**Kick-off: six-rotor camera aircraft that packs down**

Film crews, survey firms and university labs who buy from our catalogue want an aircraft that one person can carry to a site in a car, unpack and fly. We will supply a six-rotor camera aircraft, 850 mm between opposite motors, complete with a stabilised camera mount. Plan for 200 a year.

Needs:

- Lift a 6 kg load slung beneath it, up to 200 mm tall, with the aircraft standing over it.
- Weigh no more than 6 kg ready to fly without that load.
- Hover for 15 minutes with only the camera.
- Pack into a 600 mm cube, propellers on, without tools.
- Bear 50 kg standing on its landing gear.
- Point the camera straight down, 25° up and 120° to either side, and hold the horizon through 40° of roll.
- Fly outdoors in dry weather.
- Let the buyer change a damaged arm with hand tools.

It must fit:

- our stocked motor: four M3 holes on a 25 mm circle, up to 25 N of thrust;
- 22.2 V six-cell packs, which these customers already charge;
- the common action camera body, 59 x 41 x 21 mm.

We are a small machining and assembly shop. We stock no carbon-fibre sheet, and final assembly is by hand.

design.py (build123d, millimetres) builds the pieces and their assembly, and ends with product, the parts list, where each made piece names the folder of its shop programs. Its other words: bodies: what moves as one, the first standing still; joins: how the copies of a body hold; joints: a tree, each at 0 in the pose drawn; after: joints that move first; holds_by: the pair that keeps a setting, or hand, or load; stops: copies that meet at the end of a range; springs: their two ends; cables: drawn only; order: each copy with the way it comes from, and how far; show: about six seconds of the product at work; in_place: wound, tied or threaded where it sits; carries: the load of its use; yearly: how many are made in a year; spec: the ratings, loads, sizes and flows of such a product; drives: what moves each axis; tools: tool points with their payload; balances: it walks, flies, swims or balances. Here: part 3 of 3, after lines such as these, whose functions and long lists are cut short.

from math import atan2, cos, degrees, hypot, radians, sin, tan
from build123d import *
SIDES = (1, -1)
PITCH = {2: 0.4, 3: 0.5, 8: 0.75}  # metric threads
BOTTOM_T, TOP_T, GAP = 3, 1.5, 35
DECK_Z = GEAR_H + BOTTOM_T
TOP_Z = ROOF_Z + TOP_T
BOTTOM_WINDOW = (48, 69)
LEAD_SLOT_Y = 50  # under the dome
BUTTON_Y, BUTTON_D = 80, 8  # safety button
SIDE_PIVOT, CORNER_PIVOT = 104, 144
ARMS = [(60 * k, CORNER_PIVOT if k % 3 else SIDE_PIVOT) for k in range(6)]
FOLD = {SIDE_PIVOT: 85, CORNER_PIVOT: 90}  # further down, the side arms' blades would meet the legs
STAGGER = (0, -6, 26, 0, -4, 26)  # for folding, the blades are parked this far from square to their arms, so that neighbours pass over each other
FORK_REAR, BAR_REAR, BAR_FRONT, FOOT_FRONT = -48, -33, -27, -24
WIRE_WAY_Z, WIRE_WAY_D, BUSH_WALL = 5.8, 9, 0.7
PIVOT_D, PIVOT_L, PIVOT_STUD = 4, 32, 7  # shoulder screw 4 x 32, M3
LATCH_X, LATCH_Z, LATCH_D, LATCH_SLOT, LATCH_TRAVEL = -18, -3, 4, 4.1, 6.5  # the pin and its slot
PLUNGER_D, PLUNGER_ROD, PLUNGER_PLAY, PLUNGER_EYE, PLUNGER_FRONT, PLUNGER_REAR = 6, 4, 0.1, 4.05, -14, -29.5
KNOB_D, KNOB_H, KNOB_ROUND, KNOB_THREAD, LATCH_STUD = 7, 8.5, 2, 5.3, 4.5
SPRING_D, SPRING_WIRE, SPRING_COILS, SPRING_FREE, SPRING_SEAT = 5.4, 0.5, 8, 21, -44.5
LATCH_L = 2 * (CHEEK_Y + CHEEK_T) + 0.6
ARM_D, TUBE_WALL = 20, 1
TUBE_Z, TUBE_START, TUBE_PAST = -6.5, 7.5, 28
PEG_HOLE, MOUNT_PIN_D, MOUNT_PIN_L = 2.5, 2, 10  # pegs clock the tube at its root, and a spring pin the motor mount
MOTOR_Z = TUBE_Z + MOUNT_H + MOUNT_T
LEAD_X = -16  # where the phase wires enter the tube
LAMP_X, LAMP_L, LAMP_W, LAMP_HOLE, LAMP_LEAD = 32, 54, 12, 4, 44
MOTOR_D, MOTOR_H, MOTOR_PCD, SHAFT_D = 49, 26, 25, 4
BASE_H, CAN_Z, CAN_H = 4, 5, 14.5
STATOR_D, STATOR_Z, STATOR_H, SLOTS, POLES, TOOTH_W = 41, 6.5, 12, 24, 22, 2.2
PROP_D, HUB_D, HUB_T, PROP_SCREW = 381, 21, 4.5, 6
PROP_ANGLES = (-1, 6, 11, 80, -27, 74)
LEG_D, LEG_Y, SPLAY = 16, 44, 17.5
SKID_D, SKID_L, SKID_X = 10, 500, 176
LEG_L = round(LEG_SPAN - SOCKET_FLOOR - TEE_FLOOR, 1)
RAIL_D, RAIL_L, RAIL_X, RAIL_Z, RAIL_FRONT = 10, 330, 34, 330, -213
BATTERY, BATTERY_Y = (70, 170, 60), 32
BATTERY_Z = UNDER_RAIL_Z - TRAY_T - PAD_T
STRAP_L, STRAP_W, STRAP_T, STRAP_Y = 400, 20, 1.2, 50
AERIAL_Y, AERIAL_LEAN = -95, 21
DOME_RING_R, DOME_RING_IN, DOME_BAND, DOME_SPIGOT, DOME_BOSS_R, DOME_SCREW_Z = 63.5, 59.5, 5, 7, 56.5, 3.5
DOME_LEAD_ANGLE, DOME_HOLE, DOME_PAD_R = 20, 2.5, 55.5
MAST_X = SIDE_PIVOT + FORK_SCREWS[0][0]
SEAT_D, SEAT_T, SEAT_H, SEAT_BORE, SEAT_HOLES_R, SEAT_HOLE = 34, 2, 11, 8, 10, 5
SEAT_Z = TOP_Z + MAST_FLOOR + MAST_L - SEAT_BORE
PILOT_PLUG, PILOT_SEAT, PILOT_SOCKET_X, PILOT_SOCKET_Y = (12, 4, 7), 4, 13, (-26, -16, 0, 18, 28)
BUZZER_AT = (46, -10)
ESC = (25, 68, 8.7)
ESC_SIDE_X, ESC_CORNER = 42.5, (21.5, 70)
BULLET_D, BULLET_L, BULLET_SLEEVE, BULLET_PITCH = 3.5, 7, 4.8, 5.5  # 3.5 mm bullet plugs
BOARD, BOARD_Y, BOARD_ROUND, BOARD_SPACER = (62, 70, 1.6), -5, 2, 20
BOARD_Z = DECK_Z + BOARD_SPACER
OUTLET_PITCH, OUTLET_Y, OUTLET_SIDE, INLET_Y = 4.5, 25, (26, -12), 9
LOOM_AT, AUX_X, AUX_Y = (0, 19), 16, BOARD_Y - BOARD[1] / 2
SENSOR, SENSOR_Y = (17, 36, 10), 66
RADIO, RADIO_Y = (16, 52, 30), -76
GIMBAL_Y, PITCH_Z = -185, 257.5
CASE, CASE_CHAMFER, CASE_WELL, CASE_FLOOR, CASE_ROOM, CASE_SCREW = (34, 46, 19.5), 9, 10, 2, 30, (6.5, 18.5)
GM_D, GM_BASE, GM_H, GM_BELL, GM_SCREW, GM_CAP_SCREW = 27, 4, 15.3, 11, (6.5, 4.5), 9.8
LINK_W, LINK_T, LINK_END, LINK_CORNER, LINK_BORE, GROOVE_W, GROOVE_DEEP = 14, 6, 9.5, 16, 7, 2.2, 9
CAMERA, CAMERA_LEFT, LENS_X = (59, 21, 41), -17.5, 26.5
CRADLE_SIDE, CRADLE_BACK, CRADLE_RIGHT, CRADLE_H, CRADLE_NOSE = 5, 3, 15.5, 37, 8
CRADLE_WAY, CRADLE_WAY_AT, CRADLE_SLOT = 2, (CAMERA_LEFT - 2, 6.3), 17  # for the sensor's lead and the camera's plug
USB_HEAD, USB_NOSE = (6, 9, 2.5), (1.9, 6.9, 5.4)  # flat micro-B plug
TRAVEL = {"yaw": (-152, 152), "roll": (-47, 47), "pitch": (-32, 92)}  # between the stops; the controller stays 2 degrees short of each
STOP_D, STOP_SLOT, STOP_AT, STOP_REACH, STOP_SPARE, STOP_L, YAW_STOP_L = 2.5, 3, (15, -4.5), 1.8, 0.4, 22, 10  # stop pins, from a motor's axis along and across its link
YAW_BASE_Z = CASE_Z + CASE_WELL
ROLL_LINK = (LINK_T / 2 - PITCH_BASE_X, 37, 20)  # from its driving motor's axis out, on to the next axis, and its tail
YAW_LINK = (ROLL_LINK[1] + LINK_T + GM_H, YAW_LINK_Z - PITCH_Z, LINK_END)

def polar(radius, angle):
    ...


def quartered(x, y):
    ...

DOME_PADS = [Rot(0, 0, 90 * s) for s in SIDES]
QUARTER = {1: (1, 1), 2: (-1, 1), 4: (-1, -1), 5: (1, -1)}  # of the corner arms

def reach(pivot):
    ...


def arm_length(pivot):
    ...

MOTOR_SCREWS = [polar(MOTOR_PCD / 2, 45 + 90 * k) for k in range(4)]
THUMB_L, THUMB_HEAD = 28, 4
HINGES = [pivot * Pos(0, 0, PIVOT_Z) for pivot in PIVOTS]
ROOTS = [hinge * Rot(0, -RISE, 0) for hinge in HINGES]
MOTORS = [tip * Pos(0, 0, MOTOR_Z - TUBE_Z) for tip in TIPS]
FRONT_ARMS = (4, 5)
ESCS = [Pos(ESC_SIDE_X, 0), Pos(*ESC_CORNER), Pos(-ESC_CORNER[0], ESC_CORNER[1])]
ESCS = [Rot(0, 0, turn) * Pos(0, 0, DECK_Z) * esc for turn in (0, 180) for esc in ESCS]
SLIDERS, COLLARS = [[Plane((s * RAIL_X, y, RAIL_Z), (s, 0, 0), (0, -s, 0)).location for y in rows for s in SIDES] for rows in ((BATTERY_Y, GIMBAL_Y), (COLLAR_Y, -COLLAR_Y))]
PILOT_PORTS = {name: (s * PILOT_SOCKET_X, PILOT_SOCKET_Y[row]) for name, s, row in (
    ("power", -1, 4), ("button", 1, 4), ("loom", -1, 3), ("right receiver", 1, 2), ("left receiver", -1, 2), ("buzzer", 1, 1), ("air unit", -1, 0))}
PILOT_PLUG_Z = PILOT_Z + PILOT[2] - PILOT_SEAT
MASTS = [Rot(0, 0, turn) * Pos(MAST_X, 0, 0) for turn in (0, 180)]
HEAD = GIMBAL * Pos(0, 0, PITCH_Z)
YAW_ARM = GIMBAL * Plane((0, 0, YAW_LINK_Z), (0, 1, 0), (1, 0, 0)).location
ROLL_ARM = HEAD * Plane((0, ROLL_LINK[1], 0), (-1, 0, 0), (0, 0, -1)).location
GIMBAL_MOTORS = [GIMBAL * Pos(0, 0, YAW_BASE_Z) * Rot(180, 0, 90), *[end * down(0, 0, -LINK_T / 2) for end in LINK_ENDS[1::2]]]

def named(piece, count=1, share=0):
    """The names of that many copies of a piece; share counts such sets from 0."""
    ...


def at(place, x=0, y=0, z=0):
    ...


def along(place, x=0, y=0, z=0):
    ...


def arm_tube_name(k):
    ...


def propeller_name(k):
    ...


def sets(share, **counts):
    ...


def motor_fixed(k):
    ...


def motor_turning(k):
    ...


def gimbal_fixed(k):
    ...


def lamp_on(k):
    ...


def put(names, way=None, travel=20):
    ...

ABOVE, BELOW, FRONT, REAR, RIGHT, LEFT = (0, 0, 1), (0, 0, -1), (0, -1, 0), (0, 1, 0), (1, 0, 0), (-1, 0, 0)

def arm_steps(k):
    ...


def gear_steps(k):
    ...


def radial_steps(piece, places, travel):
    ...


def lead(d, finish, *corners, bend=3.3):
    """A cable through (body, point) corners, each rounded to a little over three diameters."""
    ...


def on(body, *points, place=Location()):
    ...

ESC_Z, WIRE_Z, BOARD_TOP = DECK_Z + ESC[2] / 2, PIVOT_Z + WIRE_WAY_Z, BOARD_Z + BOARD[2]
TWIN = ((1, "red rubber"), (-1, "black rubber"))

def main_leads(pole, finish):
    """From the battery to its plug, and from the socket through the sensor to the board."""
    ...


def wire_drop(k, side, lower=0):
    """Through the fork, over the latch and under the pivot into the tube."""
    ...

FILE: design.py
def phase_wire(k, lane, finish):
    """From its plug in a controller's outer end, back over it, through the fork and the tube, and up into the motor."""
    end, s, socket = ESC[1] / 2 + BULLET_L, 2.4 * lane, BULLET_PITCH * lane
    if k % 3:
        (sx, sy), (x, y) = QUARTER[k], ESC_CORNER
        side, turn = s * sx * sy, 68 + s
        inside = on("frame", *[(sx * (x + u), sy * v, z) for u, v, z in ((socket, y + end, ESC_Z), (socket, y + end + 8, ESC_Z), (s, y + end + 8, WIRE_Z), (s, turn, WIRE_Z))])
        inside += on("frame", ((turn - s / 2) / sin(radians(60)) - CORNER_PIVOT, side, WIRE_WAY_Z), place=HINGES[k])
    else:
        side = s
        inside = on("frame", (socket, end, ESC[2] / 2), (socket, end + 8, ESC[2] / 2), (s, end + 8, WIRE_Z - DECK_Z), (s, s, WIRE_Z - DECK_Z), place=ESCS[k])
    x = reach(ARMS[k][1]) + LEAD_X
    return lead(2.2, finish, *inside, *wire_drop(k, side), *on(f"arm {k + 1}", (x, side, TUBE_Z), (x, side, MOTOR_Z + STATOR_Z - 1.6), place=ROOTS[k]))


def outlet_wire(k, s, d, finish):
    """From a controller's inner end to its pad on the distribution board."""
    if k % 3:
        (sx, sy), x = QUARTER[k], ESC_CORNER[0] + s
        return lead(d, finish, *on("frame", *[(sx * x, sy * y, z) for y, z in ((ESC_CORNER[1] - ESC[1] / 2, ESC_Z), (OUTLET_Y, ESC_Z), (OUTLET_Y, BOARD_Z))]))
    x, y, z = ESC_SIDE_X + s, -ESC[1] / 2, BOARD_TOP + 1.5
    return lead(d, finish, *on("frame", (x, y, ESC_Z), (x, y - 11, ESC_Z), (x, y - 11, z), (x, OUTLET_SIDE[1] + s, z), (OUTLET_SIDE[0], OUTLET_SIDE[1] + s, z), place=Rot(0, 0, ARMS[k][0])))


def lamp_lead(k, pole, finish):
    """From its socket on the board's front edge, under the phase wires through the fork, and out of the tube into the lamp."""
    sx, lower, hole = QUARTER[k][0], 2.4, LAMP_X + LAMP_LEAD
    x, side = sx * AUX_X + pole, pole * 0.6
    return lead(1, finish, *on("frame", (x, AUX_Y + 5, BOARD_TOP), (x, AUX_Y + 5, WIRE_Z - lower), (x, AUX_Y - 4, WIRE_Z - lower)),
                *on("frame", (FORK_REAR - 30, side, WIRE_WAY_Z - lower), place=HINGES[k]), *wire_drop(k, side, lower),
                *on(f"arm {k + 1}", (hole, side, TUBE_Z - lower), (hole, side, TUBE_Z - ARM_D / 2 - 0.5), place=ROOTS[k]))


def pilot_lead(d, finish, port, *way, aside=0):
    """Along a way, up to the height of its loop, and down into its plug on the autopilot."""
    (x, y), top = PILOT_PORTS[port], PILOT_PLUG_Z + PILOT_PLUG[2]
    loop = top + 3.5 * d + 1
    return lead(d, finish, *on("frame", *way[:-1], (*way[-1], loop), (x + aside, y, loop), (x + aside, y, top)))


def receiver_lead(s):
    top, low = SEAT_Z + SEAT_H, TOP_Z + 2
    (x0, y0), (x1, y1) = polar(DOME_RING_R + 22, DOME_LEAD_ANGLE), polar(46, DOME_LEAD_ANGLE)
    belly = 104 if s > 0 else 94
    curl = [(MAST_X - SEAT_HOLES_R, 0, top), (MAST_X - SEAT_HOLES_R, 0, top - 14), (60, 2, 490), (61, 4, 470), (71, 8, 452), (belly - 7, 14, 431), (belly, 19, 417),
            (belly - 2, 25, 403), (x0 + 4, y0 + 1.5, low), (x1, y1, low)]
    return pilot_lead(3, "black rubber", "right receiver" if s > 0 else "left receiver", *[(s * x, y, z) for x, y, z in curl], (s * 37, 10))


def aerial_lead(s):
    x, y = BOTTOM_WINDOW
    z = RAIL_Z + RAIL_D / 2 + 1.2
    return lead(1.2, "grey rubber", *on("frame", (s * RAIL_X, AERIAL_Y + 2.5, z), (s * RAIL_X, AERIAL_Y + 12, z + 1), (s * x, -y, z + 2), (s * x, -y, 368), (s * RADIO[0] / 2, -y, 368)))


def gimbal_lead(lane, to):
    """From the controller down the yaw motor's shaft, and along the links' grooves as far as it has to go."""
    def groove(body, place, size, z):
        out, fall, _ = size
        return on(body, (0, 0, z), (out - LINK_CORNER, 0, z), (out, -LINK_CORNER, z), (out, -fall, z), place=place)
    way = on("frame", (lane, GIMBAL_Y, YAW_BASE_Z + CASE_FLOOR + 4.5)) + groove("yaw", YAW_ARM, YAW_LINK, lane)
    if to == "roll motor":
        return lead(0.8, "black rubber", *way, *on("yaw", (0, -lane, 0.6), place=GIMBAL_MOTORS[1]))
    way += groove("roll", ROLL_ARM, ROLL_LINK, lane)
    if to == "pitch motor":
        return lead(0.8, "black rubber", *way, *on("roll", (0, -lane, 0.6), place=GIMBAL_MOTORS[2]))
    if to == "camera":
        return lead(0.8, "black rubber", *way, *on("pitch", (CAMERA_LEFT - USB_HEAD[2], 0, -lane), place=HEAD))
    (x, z), y, behind = CRADLE_WAY_AT, CAMERA[1] / 2 + CRADLE_BACK + 1, CAMERA_LEFT - USB_HEAD[2] - 1
    return lead(0.8, "black rubber", *way, *on("pitch", (behind, 0, 0), (behind + 0.6, -1, z), (x, 3.5, z), (x, y + 2.5, z), (x + 5, y + 2.5, z - 2), (CAMERA_LEFT + 7, y, z - 3), place=HEAD))


def made(folder, material, finish, **more):
    return {"folder": folder, "material": material, "finish": finish, **more}


def carbon(folder):
    return made(folder, "carbon fibre", CARBON_LOOK)


def carbon_tube(d, cut, grams):
    return unit(f"roll-wrapped carbon tube {d} x {d - 2 * TUBE_WALL}, {cut}", "carbon fibre", CARBON_LOOK, grams)


def alloy(folder, finish="black anodised", **more):
    return made(folder, "aluminium 6061-T6", finish, **more)


def unit(name, material, finish, grams, **more):
    return {"bought": name, "material": material, "finish": finish, "grams": grams, **more}


def standard(name):
    return {"bought": name, "finish": "blackened steel"}


def thread(d, start, end, male=False):
    return {"male": male, "d": d, "pitch": PITCH[d], "from": start, "to": end}


CARBON_LOOK = "#26292e plastic"
OUTRUNNER = "brushless outrunner motor 4112, 380 KV, 24 slots, 22 poles, 25 V 22 A, shaft 4"
GIMBAL_MOTOR = "brushless gimbal motor 2106, hollow shaft, 12 V 0.5 A"
ACTION_CAMERA = "action camera 59 x 41 x 21, 5 V 3 W"
CONTROLLER = "three-axis gimbal controller, 12 V 3 A, with its own inertial sensor, three 1.5 A motor drivers and a 5 V 1 A outlet"

TAPED = {"Bottom plate-1": sets(0, Speed_controller=6, Current_sensor=1, Air_unit=1), "Top plate-1": ["Buzzer-1"], "Autopilot plate-1": ["Autopilot-1"],
         "Gimbal case-1": ["Gimbal controller-1"], "Camera cradle-1": ["Inertial sensor-1"],
         **{arm_tube_name(k): lamp_on(k) for k in FRONT_ARMS}, **{f"Mast seat-{k}": [f"Satellite receiver-{k}"] for k in (1, 2)}}
PLUGGED = [("Battery plug-1", "Battery socket-1"), ("Ribbon plug-1", "Gimbal socket-1"), ("Ribbon plug-2", "Air unit-1"), ("Camera plug-1", "Camera-1"),
           *[(plug, f"Speed controller-{k + 1}") for k in range(6) for plug in named("Phase plug", 3, k)],
           *[(plug, "Autopilot-1") for plug in named("Autopilot plug", len(PILOT_PORTS))]]
PARKED = {f"rotor {k + 1}": (ARMS[k][0] + 90 + STAGGER[k] - PROP_ANGLES[k]) % 180 for k in range(6)}

product = {
    "name": "Folding carbon hexacopter, 850 mm, with camera gimbal",
    "yearly": 200,
    "pieces": {
        "Bottom plate": carbon("bottom_plate"),
        "Top plate": carbon("top_plate"),
        "Motor plate": carbon("motor_plate"),
        "Under plate": carbon("under_plate"),
        "Battery tray": carbon("battery_tray"),
        "Autopilot plate": carbon("autopilot_plate"),
        "Gimbal hanger plate": carbon("gimbal_hanger_plate"),
        "Gimbal floating plate": carbon("gimbal_floating_plate"),
        "Gimbal lid": carbon("gimbal_lid"),
        "Mast": made("mast", "aluminium 7075-T6", "black anodised"),
        "Hinge fork": alloy("hinge_fork"),
        "Hinge cheek": made("hinge_cheek", "aluminium 7075-T6", "black anodised"),
        "Latch pin": made("latch_pin", "stainless steel 420", "stainless steel",
                          threads=[thread(3, (0, 0, s * (LATCH_L / 2 + 1)), (0, 0, s * (LATCH_L / 2 + LATCH_STUD)), True) for s in SIDES]),
        "Latch plunger": made("latch_plunger", "stainless steel 420", "stainless steel"),
        "Latch knob": alloy("latch_knob", "#6a6e76 anodised", threads=[thread(3, (0, 0, 0), (0, 0, KNOB_THREAD))]),
        "Latch spring": made("latch_spring", "stainless steel 304", "stainless steel"),
        "Root clamp": made("root_clamp", "PA6-GF30", "black plastic"),
        "Mount clamp": made("mount_clamp", "PA6-GF30", "black plastic"),
        "Propeller cap": alloy("propeller_cap"),
        "Leg socket": alloy("leg_socket"),
        "Skid tee": made("skid_tee", "PA6-GF30", "black plastic"),
        "Skid sleeve": made("skid_sleeve", "foam", "black foam"),

        "Sleeve ring": alloy("sleeve_ring", "#a01c30 anodised"),
        "End cap": made("end_cap", "rubber EPDM", "black rubber"),
        "Rail hanger": alloy("rail_hanger"),
        "Rail clamp": alloy("rail_clamp"),
        "Rail collar": alloy("rail_collar"),
        "Battery pad": made("battery_pad", "foam", "black foam"),
        "Dome": made("dome", "PC", "#20101a plastic"),
        "Dome ring": made("dome_ring", "PA12", "black plastic"),
        "Mast foot": alloy("mast_foot"),
        "Mast seat": alloy("mast_seat"),
        "Distribution board": made("distribution_board", "FR4", "black"),
        "Gimbal case": alloy("gimbal_case"),
        "Yaw link": alloy("yaw_link"),
        "Roll link": alloy("roll_link"),
        "Gimbal motor cap": alloy("gimbal_motor_cap"),
        "Camera cradle": alloy("camera_cradle"),
        "Camera bar": alloy("camera_bar"),
        "Motor base": unit(OUTRUNNER, "aluminium", "aluminium", 15, threads=[thread(3, (*p, 0), (*p, BASE_H)) for p in MOTOR_SCREWS]),
        "Motor stator": unit(OUTRUNNER, "silicon steel", "dark grey steel", 52),
        "Motor windings": unit(OUTRUNNER, "copper", "copper", 34),
        "Motor bearing": unit(OUTRUNNER, "bearing steel", "steel", 1),
        "Motor bell": unit(OUTRUNNER, "aluminium and steel", "aluminium", 13, threads=[thread(3, (s * PROP_SCREW, 0, MOTOR_H), (s * PROP_SCREW, 0, MOTOR_H - 6)) for s in SIDES]),
        "Motor can": unit(OUTRUNNER, "steel and neodymium magnets", "blackened steel", 44),
        "Motor circlip": unit(OUTRUNNER, "spring steel", "blackened steel", 0.1),
        "Propeller ccw": unit("carbon propeller 15 x 5.5, anticlockwise", "carbon fibre", "#5d6678 plastic", 22),
        "Propeller cw": unit("carbon propeller 15 x 5.5, clockwise", "carbon fibre", "#5d6678 plastic", 22),
        "Side arm tube": carbon_tube(ARM_D, f"sold cut to {arm_length(SIDE_PIVOT):g} and drilled", 31),
        "Corner arm tube": carbon_tube(ARM_D, f"sold cut to {arm_length(CORNER_PIVOT):g} and drilled", 27.5),
        "Leg": carbon_tube(LEG_D, f"sold cut to {LEG_L:g}", 25),
        "Skid": carbon_tube(SKID_D, f"stock length {SKID_L}", 22),
        "Rail": carbon_tube(RAIL_D, f"stock length {RAIL_L}", 14.5),
        "Gimbal motor base": unit(GIMBAL_MOTOR, "aluminium", "aluminium", 6, threads=[thread(2, (*p, 0), (*p, GM_BASE)) for p in [*quartered(*GM_SCREW), (0, GM_CAP_SCREW), (0, -GM_CAP_SCREW)]]),
        "Gimbal motor windings": unit(GIMBAL_MOTOR, "copper on silicon steel", "copper", 9),
        "Gimbal motor bearing": unit(GIMBAL_MOTOR, "bearing steel", "steel", 0.4),
        "Gimbal motor bell": unit(GIMBAL_MOTOR, "aluminium, steel and magnets", "black anodised", 13, threads=[thread(2, (*p, GM_H), (*p, GM_H - 4.2)) for p in quartered(*GM_SCREW)]),
        "Gimbal controller": unit(CONTROLLER, "FR4", "green plastic", 6),
        "Gimbal socket": unit(CONTROLLER, "PA6", "white plastic", 1),
        "Inertial sensor": unit("inertial sensor module, six axes, 3.3 V", "FR4", "black plastic", 1),
        "Camera": unit(ACTION_CAMERA, "ABS", "black plastic", 68),
        "Camera lens": unit(ACTION_CAMERA, "glass", "#10141c glass", 1),
        "Ribbon lead": unit("flat flexible cable, 8 ways of 1 A: three each for 12 V and ground, video, control", "PET and copper", "#3a4658 plastic", 1, flexible=True),
        "Ribbon plug": unit("keyed plug for flat cable, 8 ways", "PA6", "white plastic", 0.4),
        "Camera plug": unit("flat micro-B plug for gimbals, 5 V and video", "ABS", "black plastic", 0.6),
        "Autopilot plug": unit("keyed crimp plug, 1.25 pitch", "PA6", "white plastic", 0.3),
        "Phase plug": unit("bullet plug 3.5 mm, 50 A, sleeved", "brass", "black plastic", 0.8),
        "Battery": unit("lithium polymer battery 6S 22.2 V 10 Ah 25C, with balance lead", "lithium polymer cells", "#a08a66 plastic", 1350),
        "Battery strap": unit(f"hook-and-loop battery strap {STRAP_W} x {STRAP_L}", "fabric", "black fabric", 8),
        "Battery plug": unit("AS150 anti-spark plug, two 7 mm poles, 150 A", "PA6", "black plastic", 16),
        "Battery socket": unit("AS150 anti-spark socket, two 7 mm poles, 150 A", "PA6", "black plastic", 16),
        "Current sensor": unit("power module, current and voltage sensor, 30 V 200 A, with a fused 5 V 3 A outlet", "FR4", "black plastic", 20),
        "Speed controller": unit("brushless speed controller 40 A, 60 A peak, 6S, with 3.5 mm sockets", "FR4", "black plastic", 26),
        "Autopilot": unit("autopilot 168 MHz with gyroscopes, barometer, compass and a backup supply input, 5 V 2 W", "ABS", "black plastic", 38),
        "Satellite receiver": unit("satellite receiver with compass, 5 V 0.3 W", "ABS", "#2c3038 plastic", 30),
        "Air unit": unit("2.4 GHz control, data and video air unit, 7 to 30 V 4 W", "aluminium", "black anodised", 40),
        "Aerial": unit("2.4 GHz rubber sleeve dipole with ring for a 10 mm tube", "rubber", "black rubber", 3),
        "Buzzer": unit("piezo buzzer 5 V", "ABS", "black plastic", 3),
        "Safety button": unit("lit safety push button 5 V, panel thread M8 x 0.75", "ABS", "black plastic", 2, threads=[thread(BUTTON_D, (0, 0, 0), (0, 0, -6), True)]),
        "Button nut": unit("panel nut M8 x 0.75", "PA6", "black plastic", 0.1, threads=[thread(BUTTON_D, (0, 0, 0), (0, 0, 2))]),
        "Lamp bar": unit("LED lamp bar 12 V 0.5 W, for a 20 mm tube", "PC", "light grey plastic", 4),
        "Damper": unit("rubber damper ball 13 x 8, for 7 mm holes", "silicone", "black rubber", 1),
        "Grommet": unit("rubber grommet for a 13 mm hole, 13 x 10, 6 mm panel", "rubber", "black rubber", 0.7),
        "Cable bush": unit("rubber cable bush for a 9 mm hole, 6 long", "rubber", "black rubber", 0.2),
        "Lead bush": unit("silicone sleeve for a 7 mm hole, 2 long", "silicone", "black rubber", 0.03),
        "Standoff": unit("aluminium round spacer M3 x 35, threaded, outside 6", "aluminium", "black anodised", 2.1, threads=[thread(3, (0, 0, 0), (0, 0, GAP))]),
        "Board spacer": unit("nylon round spacer M3 x 20, threaded, outside 6", "PA6", "black plastic", 0.5, threads=[thread(3, (0, 0, 0), (0, 0, BOARD_SPACER))]),
        **{name: unit(f"knurled thumb screw M3 x 28, {finish}", material, finish, 2.5, threads=[thread(3, (0, 0, 0), (0, 0, -THUMB_L), True)])
           for name, material, finish in (("Thumb screw", "brass", "brass"), ("Lower thumb screw", "steel", "blackened steel"))},
        "Pivot bush": unit("flanged plain bush 4 x 5.5 x 4, flange 9.5, plastic", "filled pa6 with solid lubricant", "dark grey plastic", 0.12),
        "Mount pin": unit(f"stainless spring pin {MOUNT_PIN_D} x {MOUNT_PIN_L}, slotted", "stainless spring steel", "stainless steel", 0.15),
        "Stop pin": standard(f"ISO2338 {STOP_D}x{STOP_L}"),
        "Yaw stop pin": standard(f"ISO2338 {STOP_D}x{YAW_STOP_L}"),
        "Keeper screw": {"bought": "ISO7380 M3x6", "finish": "zinc steel"},
        "Pivot bolt": unit(f"shoulder screw {PIVOT_D} x {PIVOT_L}, M3, stainless", "stainless steel", "stainless steel", 4.3,
                           threads=[thread(3, (0, 0, -PIVOT_L), (0, 0, -PIVOT_L - PIVOT_STUD), True)]),
        "Pivot nut": {"bought": "ISO10511 M3"},
        "Propeller screw": {"bought": "ISO7380 M3x12", "finish": "zinc steel"},
        **{name: standard("ISO7380 M3x6") for name in ("Motor screw", "Gimbal plate screw")},
        **{name: standard("ISO7380 M3x8") for name in ("Standoff lower screw", "Standoff upper screw", "Fork upper screw", "Socket screw", "Tray screw", "Board screw")},
        **{name: standard("ISO7380 M3x10") for name in ("Fork lower screw", "Hanger screw", "Foot screw", "Spacer screw")},
        "Tee bolt": standard("ISO7380 M3x12"),
        "Pinch bolt": standard("ISO7380 M3x16"),
        "Root bolt": standard("ISO4762 M3x40"),
        "Mount bolt": standard("ISO4762 M3x35"),
        **{name: standard("ISO4762 M3x12") for name in ("Rail screw", "Collar screw", "Mast screw")},
        **{name: standard("ISO10511 M3") for name in ("Root nut", "Mount nut", "Pinch nut", "Tee nut")},
        "Yaw motor screw": standard("ISO4762 M2x5"),
        "Case screw": standard("ISO4762 M2x6"),
        "Lid screw": standard("ISO4762 M2x6"),
        "Link screw": standard("ISO4762 M2x10"),
        "Cradle screw": standard("ISO10642 M2x8"),
        "Cap screw": standard("ISO10642 M2x14"),
        "Ring screw": standard("TAPPING 2.9x9.5"),
        "Dome screw": standard("TAPPING 2.2x6.5"),
    },
    "bodies": {
        "frame": ["Bottom plate-1"],
        **{f"arm {k + 1}": [arm_tube_name(k), *lamp_on(k), *motor_fixed(k), *named("Cable bush", 1, 6 + k), *sets(
            k, Hinge_cheek=2, Pivot_bolt=1, Pivot_nut=1, Keeper_screw=2, Root_clamp=4, Root_bolt=4, Root_nut=4,
            Mount_clamp=2, Mount_pin=1, Motor_plate=1, Under_plate=1, Mount_bolt=4, Mount_nut=4, Motor_screw=4)] for k in range(6)},
        **{f"latch {k + 1}": sets(k, Latch_pin=1, Latch_plunger=1, Latch_knob=2) for k in range(6)},
        **{f"rotor {k + 1}": [*motor_turning(k), propeller_name(k), *sets(k, Propeller_cap=1, Propeller_screw=2)] for k in range(6)},
        "yaw": ["Gimbal motor bell-1", "Yaw link-1", "Yaw stop pin-1", "Lead bush-2", "Lead bush-3", *gimbal_fixed(1), *sets(0, Link_screw=4, Gimbal_motor_cap=1, Cap_screw=2)],
        "roll": ["Gimbal motor bell-2", "Roll link-1", *named("Stop pin", 3), "Lead bush-4", "Lead bush-5", *gimbal_fixed(2), *sets(1, Link_screw=4, Gimbal_motor_cap=1, Cap_screw=2)],
        "pitch": ["Gimbal motor bell-3", "Camera plug-1", *sets(0, Camera_cradle=1, Cradle_screw=2, Inertial_sensor=1, Camera=1, Camera_lens=1, Camera_bar=1, Thumb_screw=1, Lower_thumb_screw=1)],
    },
    "joins": [  # screws that go into metal get thread locker, except the thumb, rail and propeller screws
        *[[clamp, arm_tube_name(k), "clamp"] for k in range(6) for clamp in sets(k, Root_clamp=4, Mount_clamp=2)],
        *[[f"Mount pin-{k + 1}", held, "press"] for k in range(6) for held in (f"Mount clamp-{2 * k + 2}", arm_tube_name(k))],
        *[[bush, f"Hinge fork-{k + 1}", "press"] for k in range(6) for bush in named("Pivot bush", 2, k)],
        *[[f"Latch pin-{k + 1}", f"Latch plunger-{k + 1}", "glue"] for k in range(6)],  # retaining compound
        *[[f"{piece}-{k + 1}", f"Rail-{k % 2 + 1}", "clamp"] for k in range(4) for piece in ("Rail clamp", "Rail collar")],
        ["Yaw stop pin-1", "Yaw link-1", "press"], *[[pin, "Roll link-1", "press"] for pin in named("Stop pin", 3)],
        *[[f"Skid tee-{k + 1}", held, "clamp"] for k in range(4) for held in (f"Leg-{k + 1}", f"Skid-{k // 2 + 1}")],
        *[[f"Leg socket-{k + 1}", f"Leg-{k + 1}", "clamp"] for k in range(4)],
        *[[f"{piece}-{k + 1}", f"Skid-{k // 2 + 1}", how] for k in range(4) for piece, how in (("Skid sleeve", "press"), ("Sleeve ring", "glue"), ("End cap", "press"))],
        *[[f"End cap-{k + 5}", f"Rail-{k + 1}", "press"] for k in range(2)],
        *[[f"Grommet-{k + 1}", f"Rail hanger-{k // 2 + 1}", "snap"] for k in range(4)],
        *[[f"Grommet-{k + 1}", f"Rail-{rail}", "press"] for k, rail in enumerate((1, 2, 2, 1))],
        *[[f"Cable bush-{k + 1}", f"Hinge fork-{k + 1}", "press"] for k in range(6)],
        *[[f"Cable bush-{k + 7}", arm_tube_name(k), "press"] for k in range(6)],
        *[[f"Lead bush-{k + 1}", f"{piece}-1", "press"] for k, piece in enumerate(("Gimbal case", "Yaw link", "Yaw link", "Roll link", "Roll link"))],
        *[[f"Aerial-{k}", f"Rail-{k}", "press"] for k in (1, 2)],
        *[[f"Damper-{k + 1}", plate, "snap"] for k in range(4) for plate in ("Top plate-1", "Autopilot plate-1")],
        *[[f"Damper-{k + 5}", plate, "snap"] for k in range(4) for plate in ("Gimbal hanger plate-1", "Gimbal floating plate-1")],
        *[[f"Mast seat-{k}", f"Mast-{k}", "glue"] for k in (1, 2)], ["Battery socket-1", "Bottom plate-1", "glue"], ["Battery pad-1", "Battery tray-1", "glue"],
        *[[name, base, "glue"] for base, names in TAPED.items() for name in names],  # double-sided tape, which peels off for a change
        *[[strap, held, "tie"] for strap in named("Battery strap", 2) for held in ("Battery-1", "Battery tray-1")],  # closed by hook and loop
        *[[*pair, "press"] for pair in PLUGGED],  # pushed in by hand, and held by their sprung contacts
        *[["Ribbon lead-1", plug, "solder"] for plug in named("Ribbon plug", 2)],
    ],
    "joints": [
        *[{"name": f"latch {k + 1}", "type": "slide", "on": "frame", "moves": f"latch {k + 1}", "at": at(HINGES[k], LATCH_X, 0, LATCH_Z),
           "axis": along(HINGES[k], x=-1), "range": [0, LATCH_TRAVEL]} for k in range(6)],
        *[{"name": f"fold {k + 1}", "type": "hinge", "on": "frame", "moves": f"arm {k + 1}", "at": at(HINGES[k]), "axis": along(HINGES[k], y=1), "range": [0, FOLD[ARMS[k][1]]],
           "after": {f"latch {k + 1}": LATCH_TRAVEL, **PARKED},
           "holds_by": [f"Latch pin-{k + 1}", f"Hinge cheek-{2 * k + 1}"]} for k in range(6)],
        *[{"name": f"rotor {k + 1}", "type": "hinge", "on": f"arm {k + 1}", "moves": f"rotor {k + 1}", "at": at(MOTORS[k], z=10), "axis": along(MOTORS[k], z=1)} for k in range(6)],
        # The gimbal has no encoders: at power-up its controller finds each stop, then counts from there and compares its two inertial sensors
        {"name": "yaw", "type": "hinge", "on": "frame", "moves": "yaw", "at": at(GIMBAL_MOTORS[0], z=6), "axis": ABOVE, "range": TRAVEL["yaw"]},
        {"name": "roll", "type": "hinge", "on": "yaw", "moves": "roll", "at": at(GIMBAL_MOTORS[1], z=6), "axis": REAR, "range": TRAVEL["roll"]},
        {"name": "pitch", "type": "hinge", "on": "roll", "moves": "pitch", "at": at(GIMBAL_MOTORS[2], z=6), "axis": RIGHT, "range": TRAVEL["pitch"]},
    ],
    "stops": [
        *[{"joint": f"latch {k + 1}", "at": 0, "between": [f"Latch pin-{k + 1}", f"Hinge cheek-{2 * k + 1}"]} for k in range(6)],
        *[{"joint": f"latch {k + 1}", "at": LATCH_TRAVEL, "between": [f"Latch pin-{k + 1}", f"Hinge fork-{k + 1}"]} for k in range(6)],
        *[{"joint": f"fold {k + 1}", "at": 0, "between": [f"Hinge cheek-{2 * k + 1}", f"Hinge fork-{k + 1}"]} for k in range(6)],
        *[{"joint": f"fold {k + 1}", "at": FOLD[ARMS[k][1]],
           "between": [f"Keeper screw-{2 * k + 1}", f"Hinge fork-{k + 1}"] if k % 3 else [f"Hinge cheek-{2 * k + 1}", "Bottom plate-1"]} for k in range(6)],
        *[{"joint": "yaw", "at": end, "between": ["Yaw stop pin-1", "Gimbal floating plate-1"]} for end in TRAVEL["yaw"]],
        *[{"joint": "roll", "at": end, "between": [pin, "Yaw link-1"]} for end, pin in zip(TRAVEL["roll"][::-1], named("Stop pin", 2))],
        *[{"joint": "pitch", "at": end, "between": ["Camera cradle-1", "Stop pin-3"]} for end in TRAVEL["pitch"]],
    ],
    "springs": [{"copy": f"Latch spring-{k + 1}", "from": ["frame", at(HINGES[k], SPRING_SEAT, 0, LATCH_Z)],
                 "to": [f"latch {k + 1}", at(HINGES[k], PLUNGER_REAR, 0, LATCH_Z)]} for k in range(6)],
    "drives": [
        *[{"joint": f"rotor {k + 1}", "by": [f"Motor base-{k + 1}", f"Motor bell-{k + 1}"], "rated": 0.35, "peak": 0.5, "speed": 6 * 8400, "brake": False} for k in range(6)],
        *[{"joint": joint, "by": [f"Gimbal motor base-{k + 1}", f"Gimbal motor bell-{k + 1}"], "rated": 0.03, "peak": 0.05, "speed": 90, "brake": False}
          for k, joint in enumerate(("yaw", "roll", "pitch"))],
    ],
    "tools": [{"on": "Camera-1", "at": at(HEAD, LENS_X, -CAMERA[1] / 2 - 5, 1), "payload_kg": 0},  # the camera is the gimbal's load
              {"on": "Battery tray-1", "at": (0, BATTERY_Y, BATTERY_Z - BATTERY[2] - 10), "payload_kg": 6}],
    "balances": True,  # it flies
    # 22.2 V: battery (10 Ah, 250 A) -> AS150 plug (150 A), the hard disconnect -> power module (200 A) -> distribution board, in 8 AWG;
    #   25 A in a hover, 70 to 90 A with the full load, 120 A at full thrust. The flight lead has no fuse and the pack no cut-off, since either
    #   would stop all six rotors: the autopilot reads the power module, and lands at 3.5 V a cell.
    #   Six outlets, 16 AWG -> 40 A speed controllers -> bullet plugs -> three 18 AWG phase wires through each fork and tube -> motor, 20 A at its peak.
    # 22.2 V, 0.2 A, behind its own 1 A fuse: the air unit, which is the control link.
    # 12 V, 2 A of a 3 A converter, behind its own 2 A fuse: through the air unit's sockets and the ribbon lead -> gimbal controller (3 A) ->
    #   three gimbal motors (1.5 A), camera (0.3 A), logic and inertial sensor (0.1 A); and behind a further 0.25 A fuse the lamp bars (0.1 A).
    # 5 V, 0.6 A, twice: from the power module, and as a backup from the board's converter behind its own 1 A fuse, through the loom;
    #   -> autopilot -> satellite receivers, buzzer and safety button.
    # Throttle: autopilot -> loom -> board -> one signal lead to each controller. The safety button blocks all six; there are no brakes or encoders.
    "cables": [
        *[phase_wire(k, lane, finish) for k in range(6) for lane, finish in ((-1, "red rubber"), (0, "orange rubber"), (1, "blue rubber"))],
        *[outlet_wire(k, s, d, finish) for k in range(6) for s, d, finish in ((-OUTLET_PITCH, 2.6, "red rubber"), (0, 1.2, "white rubber"), (OUTLET_PITCH, 2.6, "black rubber"))],
        *[cable for pole in TWIN for cable in main_leads(*pole)],
        *[pilot_lead(d, "black rubber", port, *start, (x, LEAD_SLOT_Y + 2, z), (x, LEAD_SLOT_Y + 2), aside=aside) for port, x, z, d, aside, start in (
            ("loom", 0, 384, 2.4, 0, [(*LOOM_AT, BOARD_TOP), (*LOOM_AT, 384)]),
            ("power", -5, 372, 2, 0, [(-5, SENSOR_Y + 10, DECK_Z + SENSOR[2]), (-5, SENSOR_Y + 10, 372)]),
            ("button", 4, 382, 1.2, -1, [(-1, BUTTON_Y - BUTTON_D / 2, 382)]), ("button", 6, 382, 1.2, 1, [(1, BUTTON_Y - BUTTON_D / 2, 382)]))],
        pilot_lead(2, "black rubber", "air unit", (0, -LEAD_SLOT_Y - 2, DECK_Z + RADIO[2]), (0, -LEAD_SLOT_Y - 2)),
        *[lead(1.4, finish, *on("frame", (x, AUX_Y + 9, BOARD_TOP), (x, AUX_Y + 9, BOARD_TOP + 5), (x, RADIO_Y + RADIO[1] / 2, BOARD_TOP + 5)))  # 22.2 V and 12 V to the air unit
          for pole, finish in TWIN for x in (-2.5 - 1.25 * pole, 2.5 - 1.25 * pole)],
        *[pilot_lead(1, finish, "buzzer", (BUZZER_AT[0], y, TOP_Z + 6), (BUZZER_AT[0], y), aside=-pole) for pole, finish in TWIN for y in [BUZZER_AT[1] + 2.5 * pole]],
        *[receiver_lead(s) for s in SIDES],
        *[aerial_lead(s) for s in SIDES],
        *[lamp_lead(k, *pole) for k in FRONT_ARMS for pole in TWIN],
        lead(0.8, "black rubber", *on("frame", (0, GIMBAL_Y + 2.5, YAW_BASE_Z + CASE_FLOOR + 4.5), (0, GIMBAL_Y + 2.5, YAW_BASE_Z - 0.6))),  # yaw motor
        *[gimbal_lead(lane, to) for lane, to in ((1.2, "roll motor"), (-0.9, "pitch motor"), (0, "sensor"), (0.9, "camera"))],
    ],
    "order": [
        put("Bottom plate-1"), put(named("Standoff", 8) + named("Hinge fork", 6) + named("Board spacer", 4), ABOVE),
        put(sets(0, Standoff_lower_screw=8, Fork_lower_screw=18, Spacer_screw=4), BELOW),
        put(named("Leg socket", 4), BELOW), put(named("Socket screw", 16), ABOVE),
        {"group": "front hanger", "steps": [put("Rail hanger-2"), put(named("Grommet", 2, 1), FRONT, 12)]},
        {"group": "rear hanger", "steps": [put("Rail hanger-1"), put(named("Grommet", 2), REAR, 12)]},
        {"group": "rack", "steps": [
            put("Battery tray-1"), put(named("Rail clamp", 2), ABOVE), put(named("Tray screw", 4), BELOW), put("Battery pad-1", BELOW),
            put(named("Rail", 2), FRONT, 110), put("Rail screw-1", RIGHT), put("Rail screw-2", LEFT), put(named("Aerial", 2), FRONT, 125),
            put(named("Rail collar", 2, 1), FRONT, 120), put(named("Rail collar", 2), REAR), put("@front hanger", FRONT, 110), put("@rear hanger", REAR),
            *radial_steps("Collar screw", COLLARS, 14)]},
        put("@rack", BELOW), put(named("Hanger screw", 8), ABOVE),
        put(sets(0, Distribution_board=1, Speed_controller=6, Current_sensor=1, Battery_socket=1), ABOVE, 40),  # one harness, soldered and tested on the bench
        put(named("Board screw", 4), ABOVE), put("Air unit-1", ABOVE, 40),
        *[step for k in range(6) for step in arm_steps(k)],
        {"group": "top deck", "steps": [
            put("Top plate-1"), put("Dome ring-1", ABOVE), put(named("Ring screw", 4), BELOW), put(named("Damper", 4), ABOVE), put("Autopilot plate-1", ABOVE),
            put(["Autopilot-1", "Buzzer-1", "Safety button-1"], ABOVE), put("Button nut-1", BELOW)]},
        put("@top deck", ABOVE), put(sets(0, Standoff_upper_screw=8, Fork_upper_screw=8, Mast_foot=2), ABOVE), put(named("Foot screw", 4), ABOVE),
        put(named("Mast", 2), ABOVE, 40), *radial_steps("Mast screw", MASTS, 10), put(named("Mast seat", 2), ABOVE), put(named("Satellite receiver", 2), ABOVE),
        put(named("Autopilot plug", len(PILOT_PORTS)), ABOVE), put("Dome-1", ABOVE, 40), *radial_steps("Dome screw", DOME_PADS, 10),
        *[step for k in range(2) for step in gear_steps(k)],
        {"group": "gimbal hanger", "steps": [put("Gimbal hanger plate-1"), put(named("Rail clamp", 2, 1), ABOVE), put(named("Gimbal plate screw", 4), BELOW)]},
        {"group": "cradle", "steps": [put("Camera cradle-1"), put([*gimbal_fixed(2), "Gimbal motor bell-3"], LEFT), put(named("Cradle screw", 2), RIGHT), put("Inertial sensor-1", REAR)]},
        {"group": "yaw arm", "steps": [put("Yaw link-1"), put("Yaw stop pin-1", ABOVE), put("Lead bush-2", ABOVE, 8), put("Lead bush-3", FRONT, 8)]},
        {"group": "roll arm", "steps": [put("Roll link-1"), put(named("Stop pin", 2), REAR), put("Stop pin-3", RIGHT), put("Lead bush-4", REAR, 8), put("Lead bush-5", RIGHT, 8)]},
        {"group": "camera", "steps": [put(["Camera-1", "Camera lens-1"]), put("Camera plug-1", LEFT)]},
        {"group": "gimbal", "steps": [
            put("Gimbal case-1"), put("Lead bush-1", BELOW), put([*gimbal_fixed(0), "Gimbal motor bell-1"], BELOW), put(named("Yaw motor screw", 2), ABOVE),
            put("Gimbal floating plate-1", BELOW), put(named("Case screw", 2), BELOW), put(named("Damper", 4, 1), ABOVE), put("@gimbal hanger", ABOVE),
            put("@yaw arm", BELOW), put(named("Link screw", 2, 0), BELOW), put([*gimbal_fixed(1), "Gimbal motor bell-2"], FRONT), put(named("Link screw", 2, 1), REAR),
            put("@roll arm", FRONT), put(named("Link screw", 2, 2), FRONT), put("@cradle", RIGHT), put(named("Link screw", 2, 3), LEFT),
            put("Gimbal motor cap-1", REAR), put(named("Cap screw", 2, 0), REAR), put("Gimbal motor cap-2", LEFT), put(named("Cap screw", 2, 1), LEFT),
            put("@camera", RIGHT, 40), put("Camera bar-1", FRONT), put(["Thumb screw-1", "Lower thumb screw-1"], FRONT, 35),
            put(["Gimbal controller-1", "Gimbal socket-1"], ABOVE), put("Gimbal lid-1", ABOVE), put(named("Lid screw", 2), ABOVE)]},  # once all five leads are drawn up and plugged in
        put("@gimbal", FRONT, 60), put("Rail screw-3", RIGHT, 14), put("Rail screw-4", LEFT, 14), put(named("End cap", 2, 2), FRONT),
        put("Ribbon plug-1", ABOVE, 8), put("Ribbon plug-2", FRONT), {"put": ["Ribbon lead-1"], "in_place": "threaded"},  # it is plugged in as one lead
        put("Battery-1", BELOW), {"put": named("Battery strap", 2), "in_place": "wound"}, put("Battery plug-1", REAR),  # the plug hangs on the battery's leads
        *[put(name, along(MOTORS[k], z=1)) for k in range(6) for name in (propeller_name(k), named("Propeller cap", 1, k), named("Propeller screw", 2, k))],
    ],
    "show": [
        {"move": {**{f"rotor {k + 1}": 1080 * (-1) ** k for k in range(6)}, "yaw": 80, "roll": -25, "pitch": 60}, "seconds": 1.5, "steady": True},
        {"move": {**{f"rotor {k + 1}": 2160 * (-1) ** k for k in range(6)}, "yaw": -80, "roll": 30, "pitch": -20}, "seconds": 1.5, "steady": True},
        {"move": {**{f"rotor {k + 1}": 2880 * (-1) ** k + PARKED[f"rotor {k + 1}"] for k in range(6)}, "yaw": 0, "roll": 0, "pitch": 0}, "seconds": 1},
        {"move": {f"latch {k + 1}": LATCH_TRAVEL for k in range(6)}, "seconds": 0.3},
        {"move": {f"fold {k + 1}": FOLD[ARMS[k][1]] for k in range(6)}, "seconds": 1.3},
        {"move": {f"fold {k + 1}": 0 for k in range(6)}, "seconds": 1},
        {"move": {f"latch {k + 1}": 0 for k in range(6)}, "seconds": 0.2},
    ],
    "carries": [{"on": ["Battery tray-1"], "newtons": 60}],
    "spec": {"grams": 4450,
             "volts": 22.2, "mates": [["Motor plate-1", "PCD 25"]],
             "loads": [{"on": "Motor plate-1", "newtons": 25, "way": ABOVE}, {"on": "Motor plate-2", "newtons": 25, "way": ABOVE},  # full thrust
                       {"on": "Bottom plate-1", "newtons": 490, "way": BELOW}]},
}
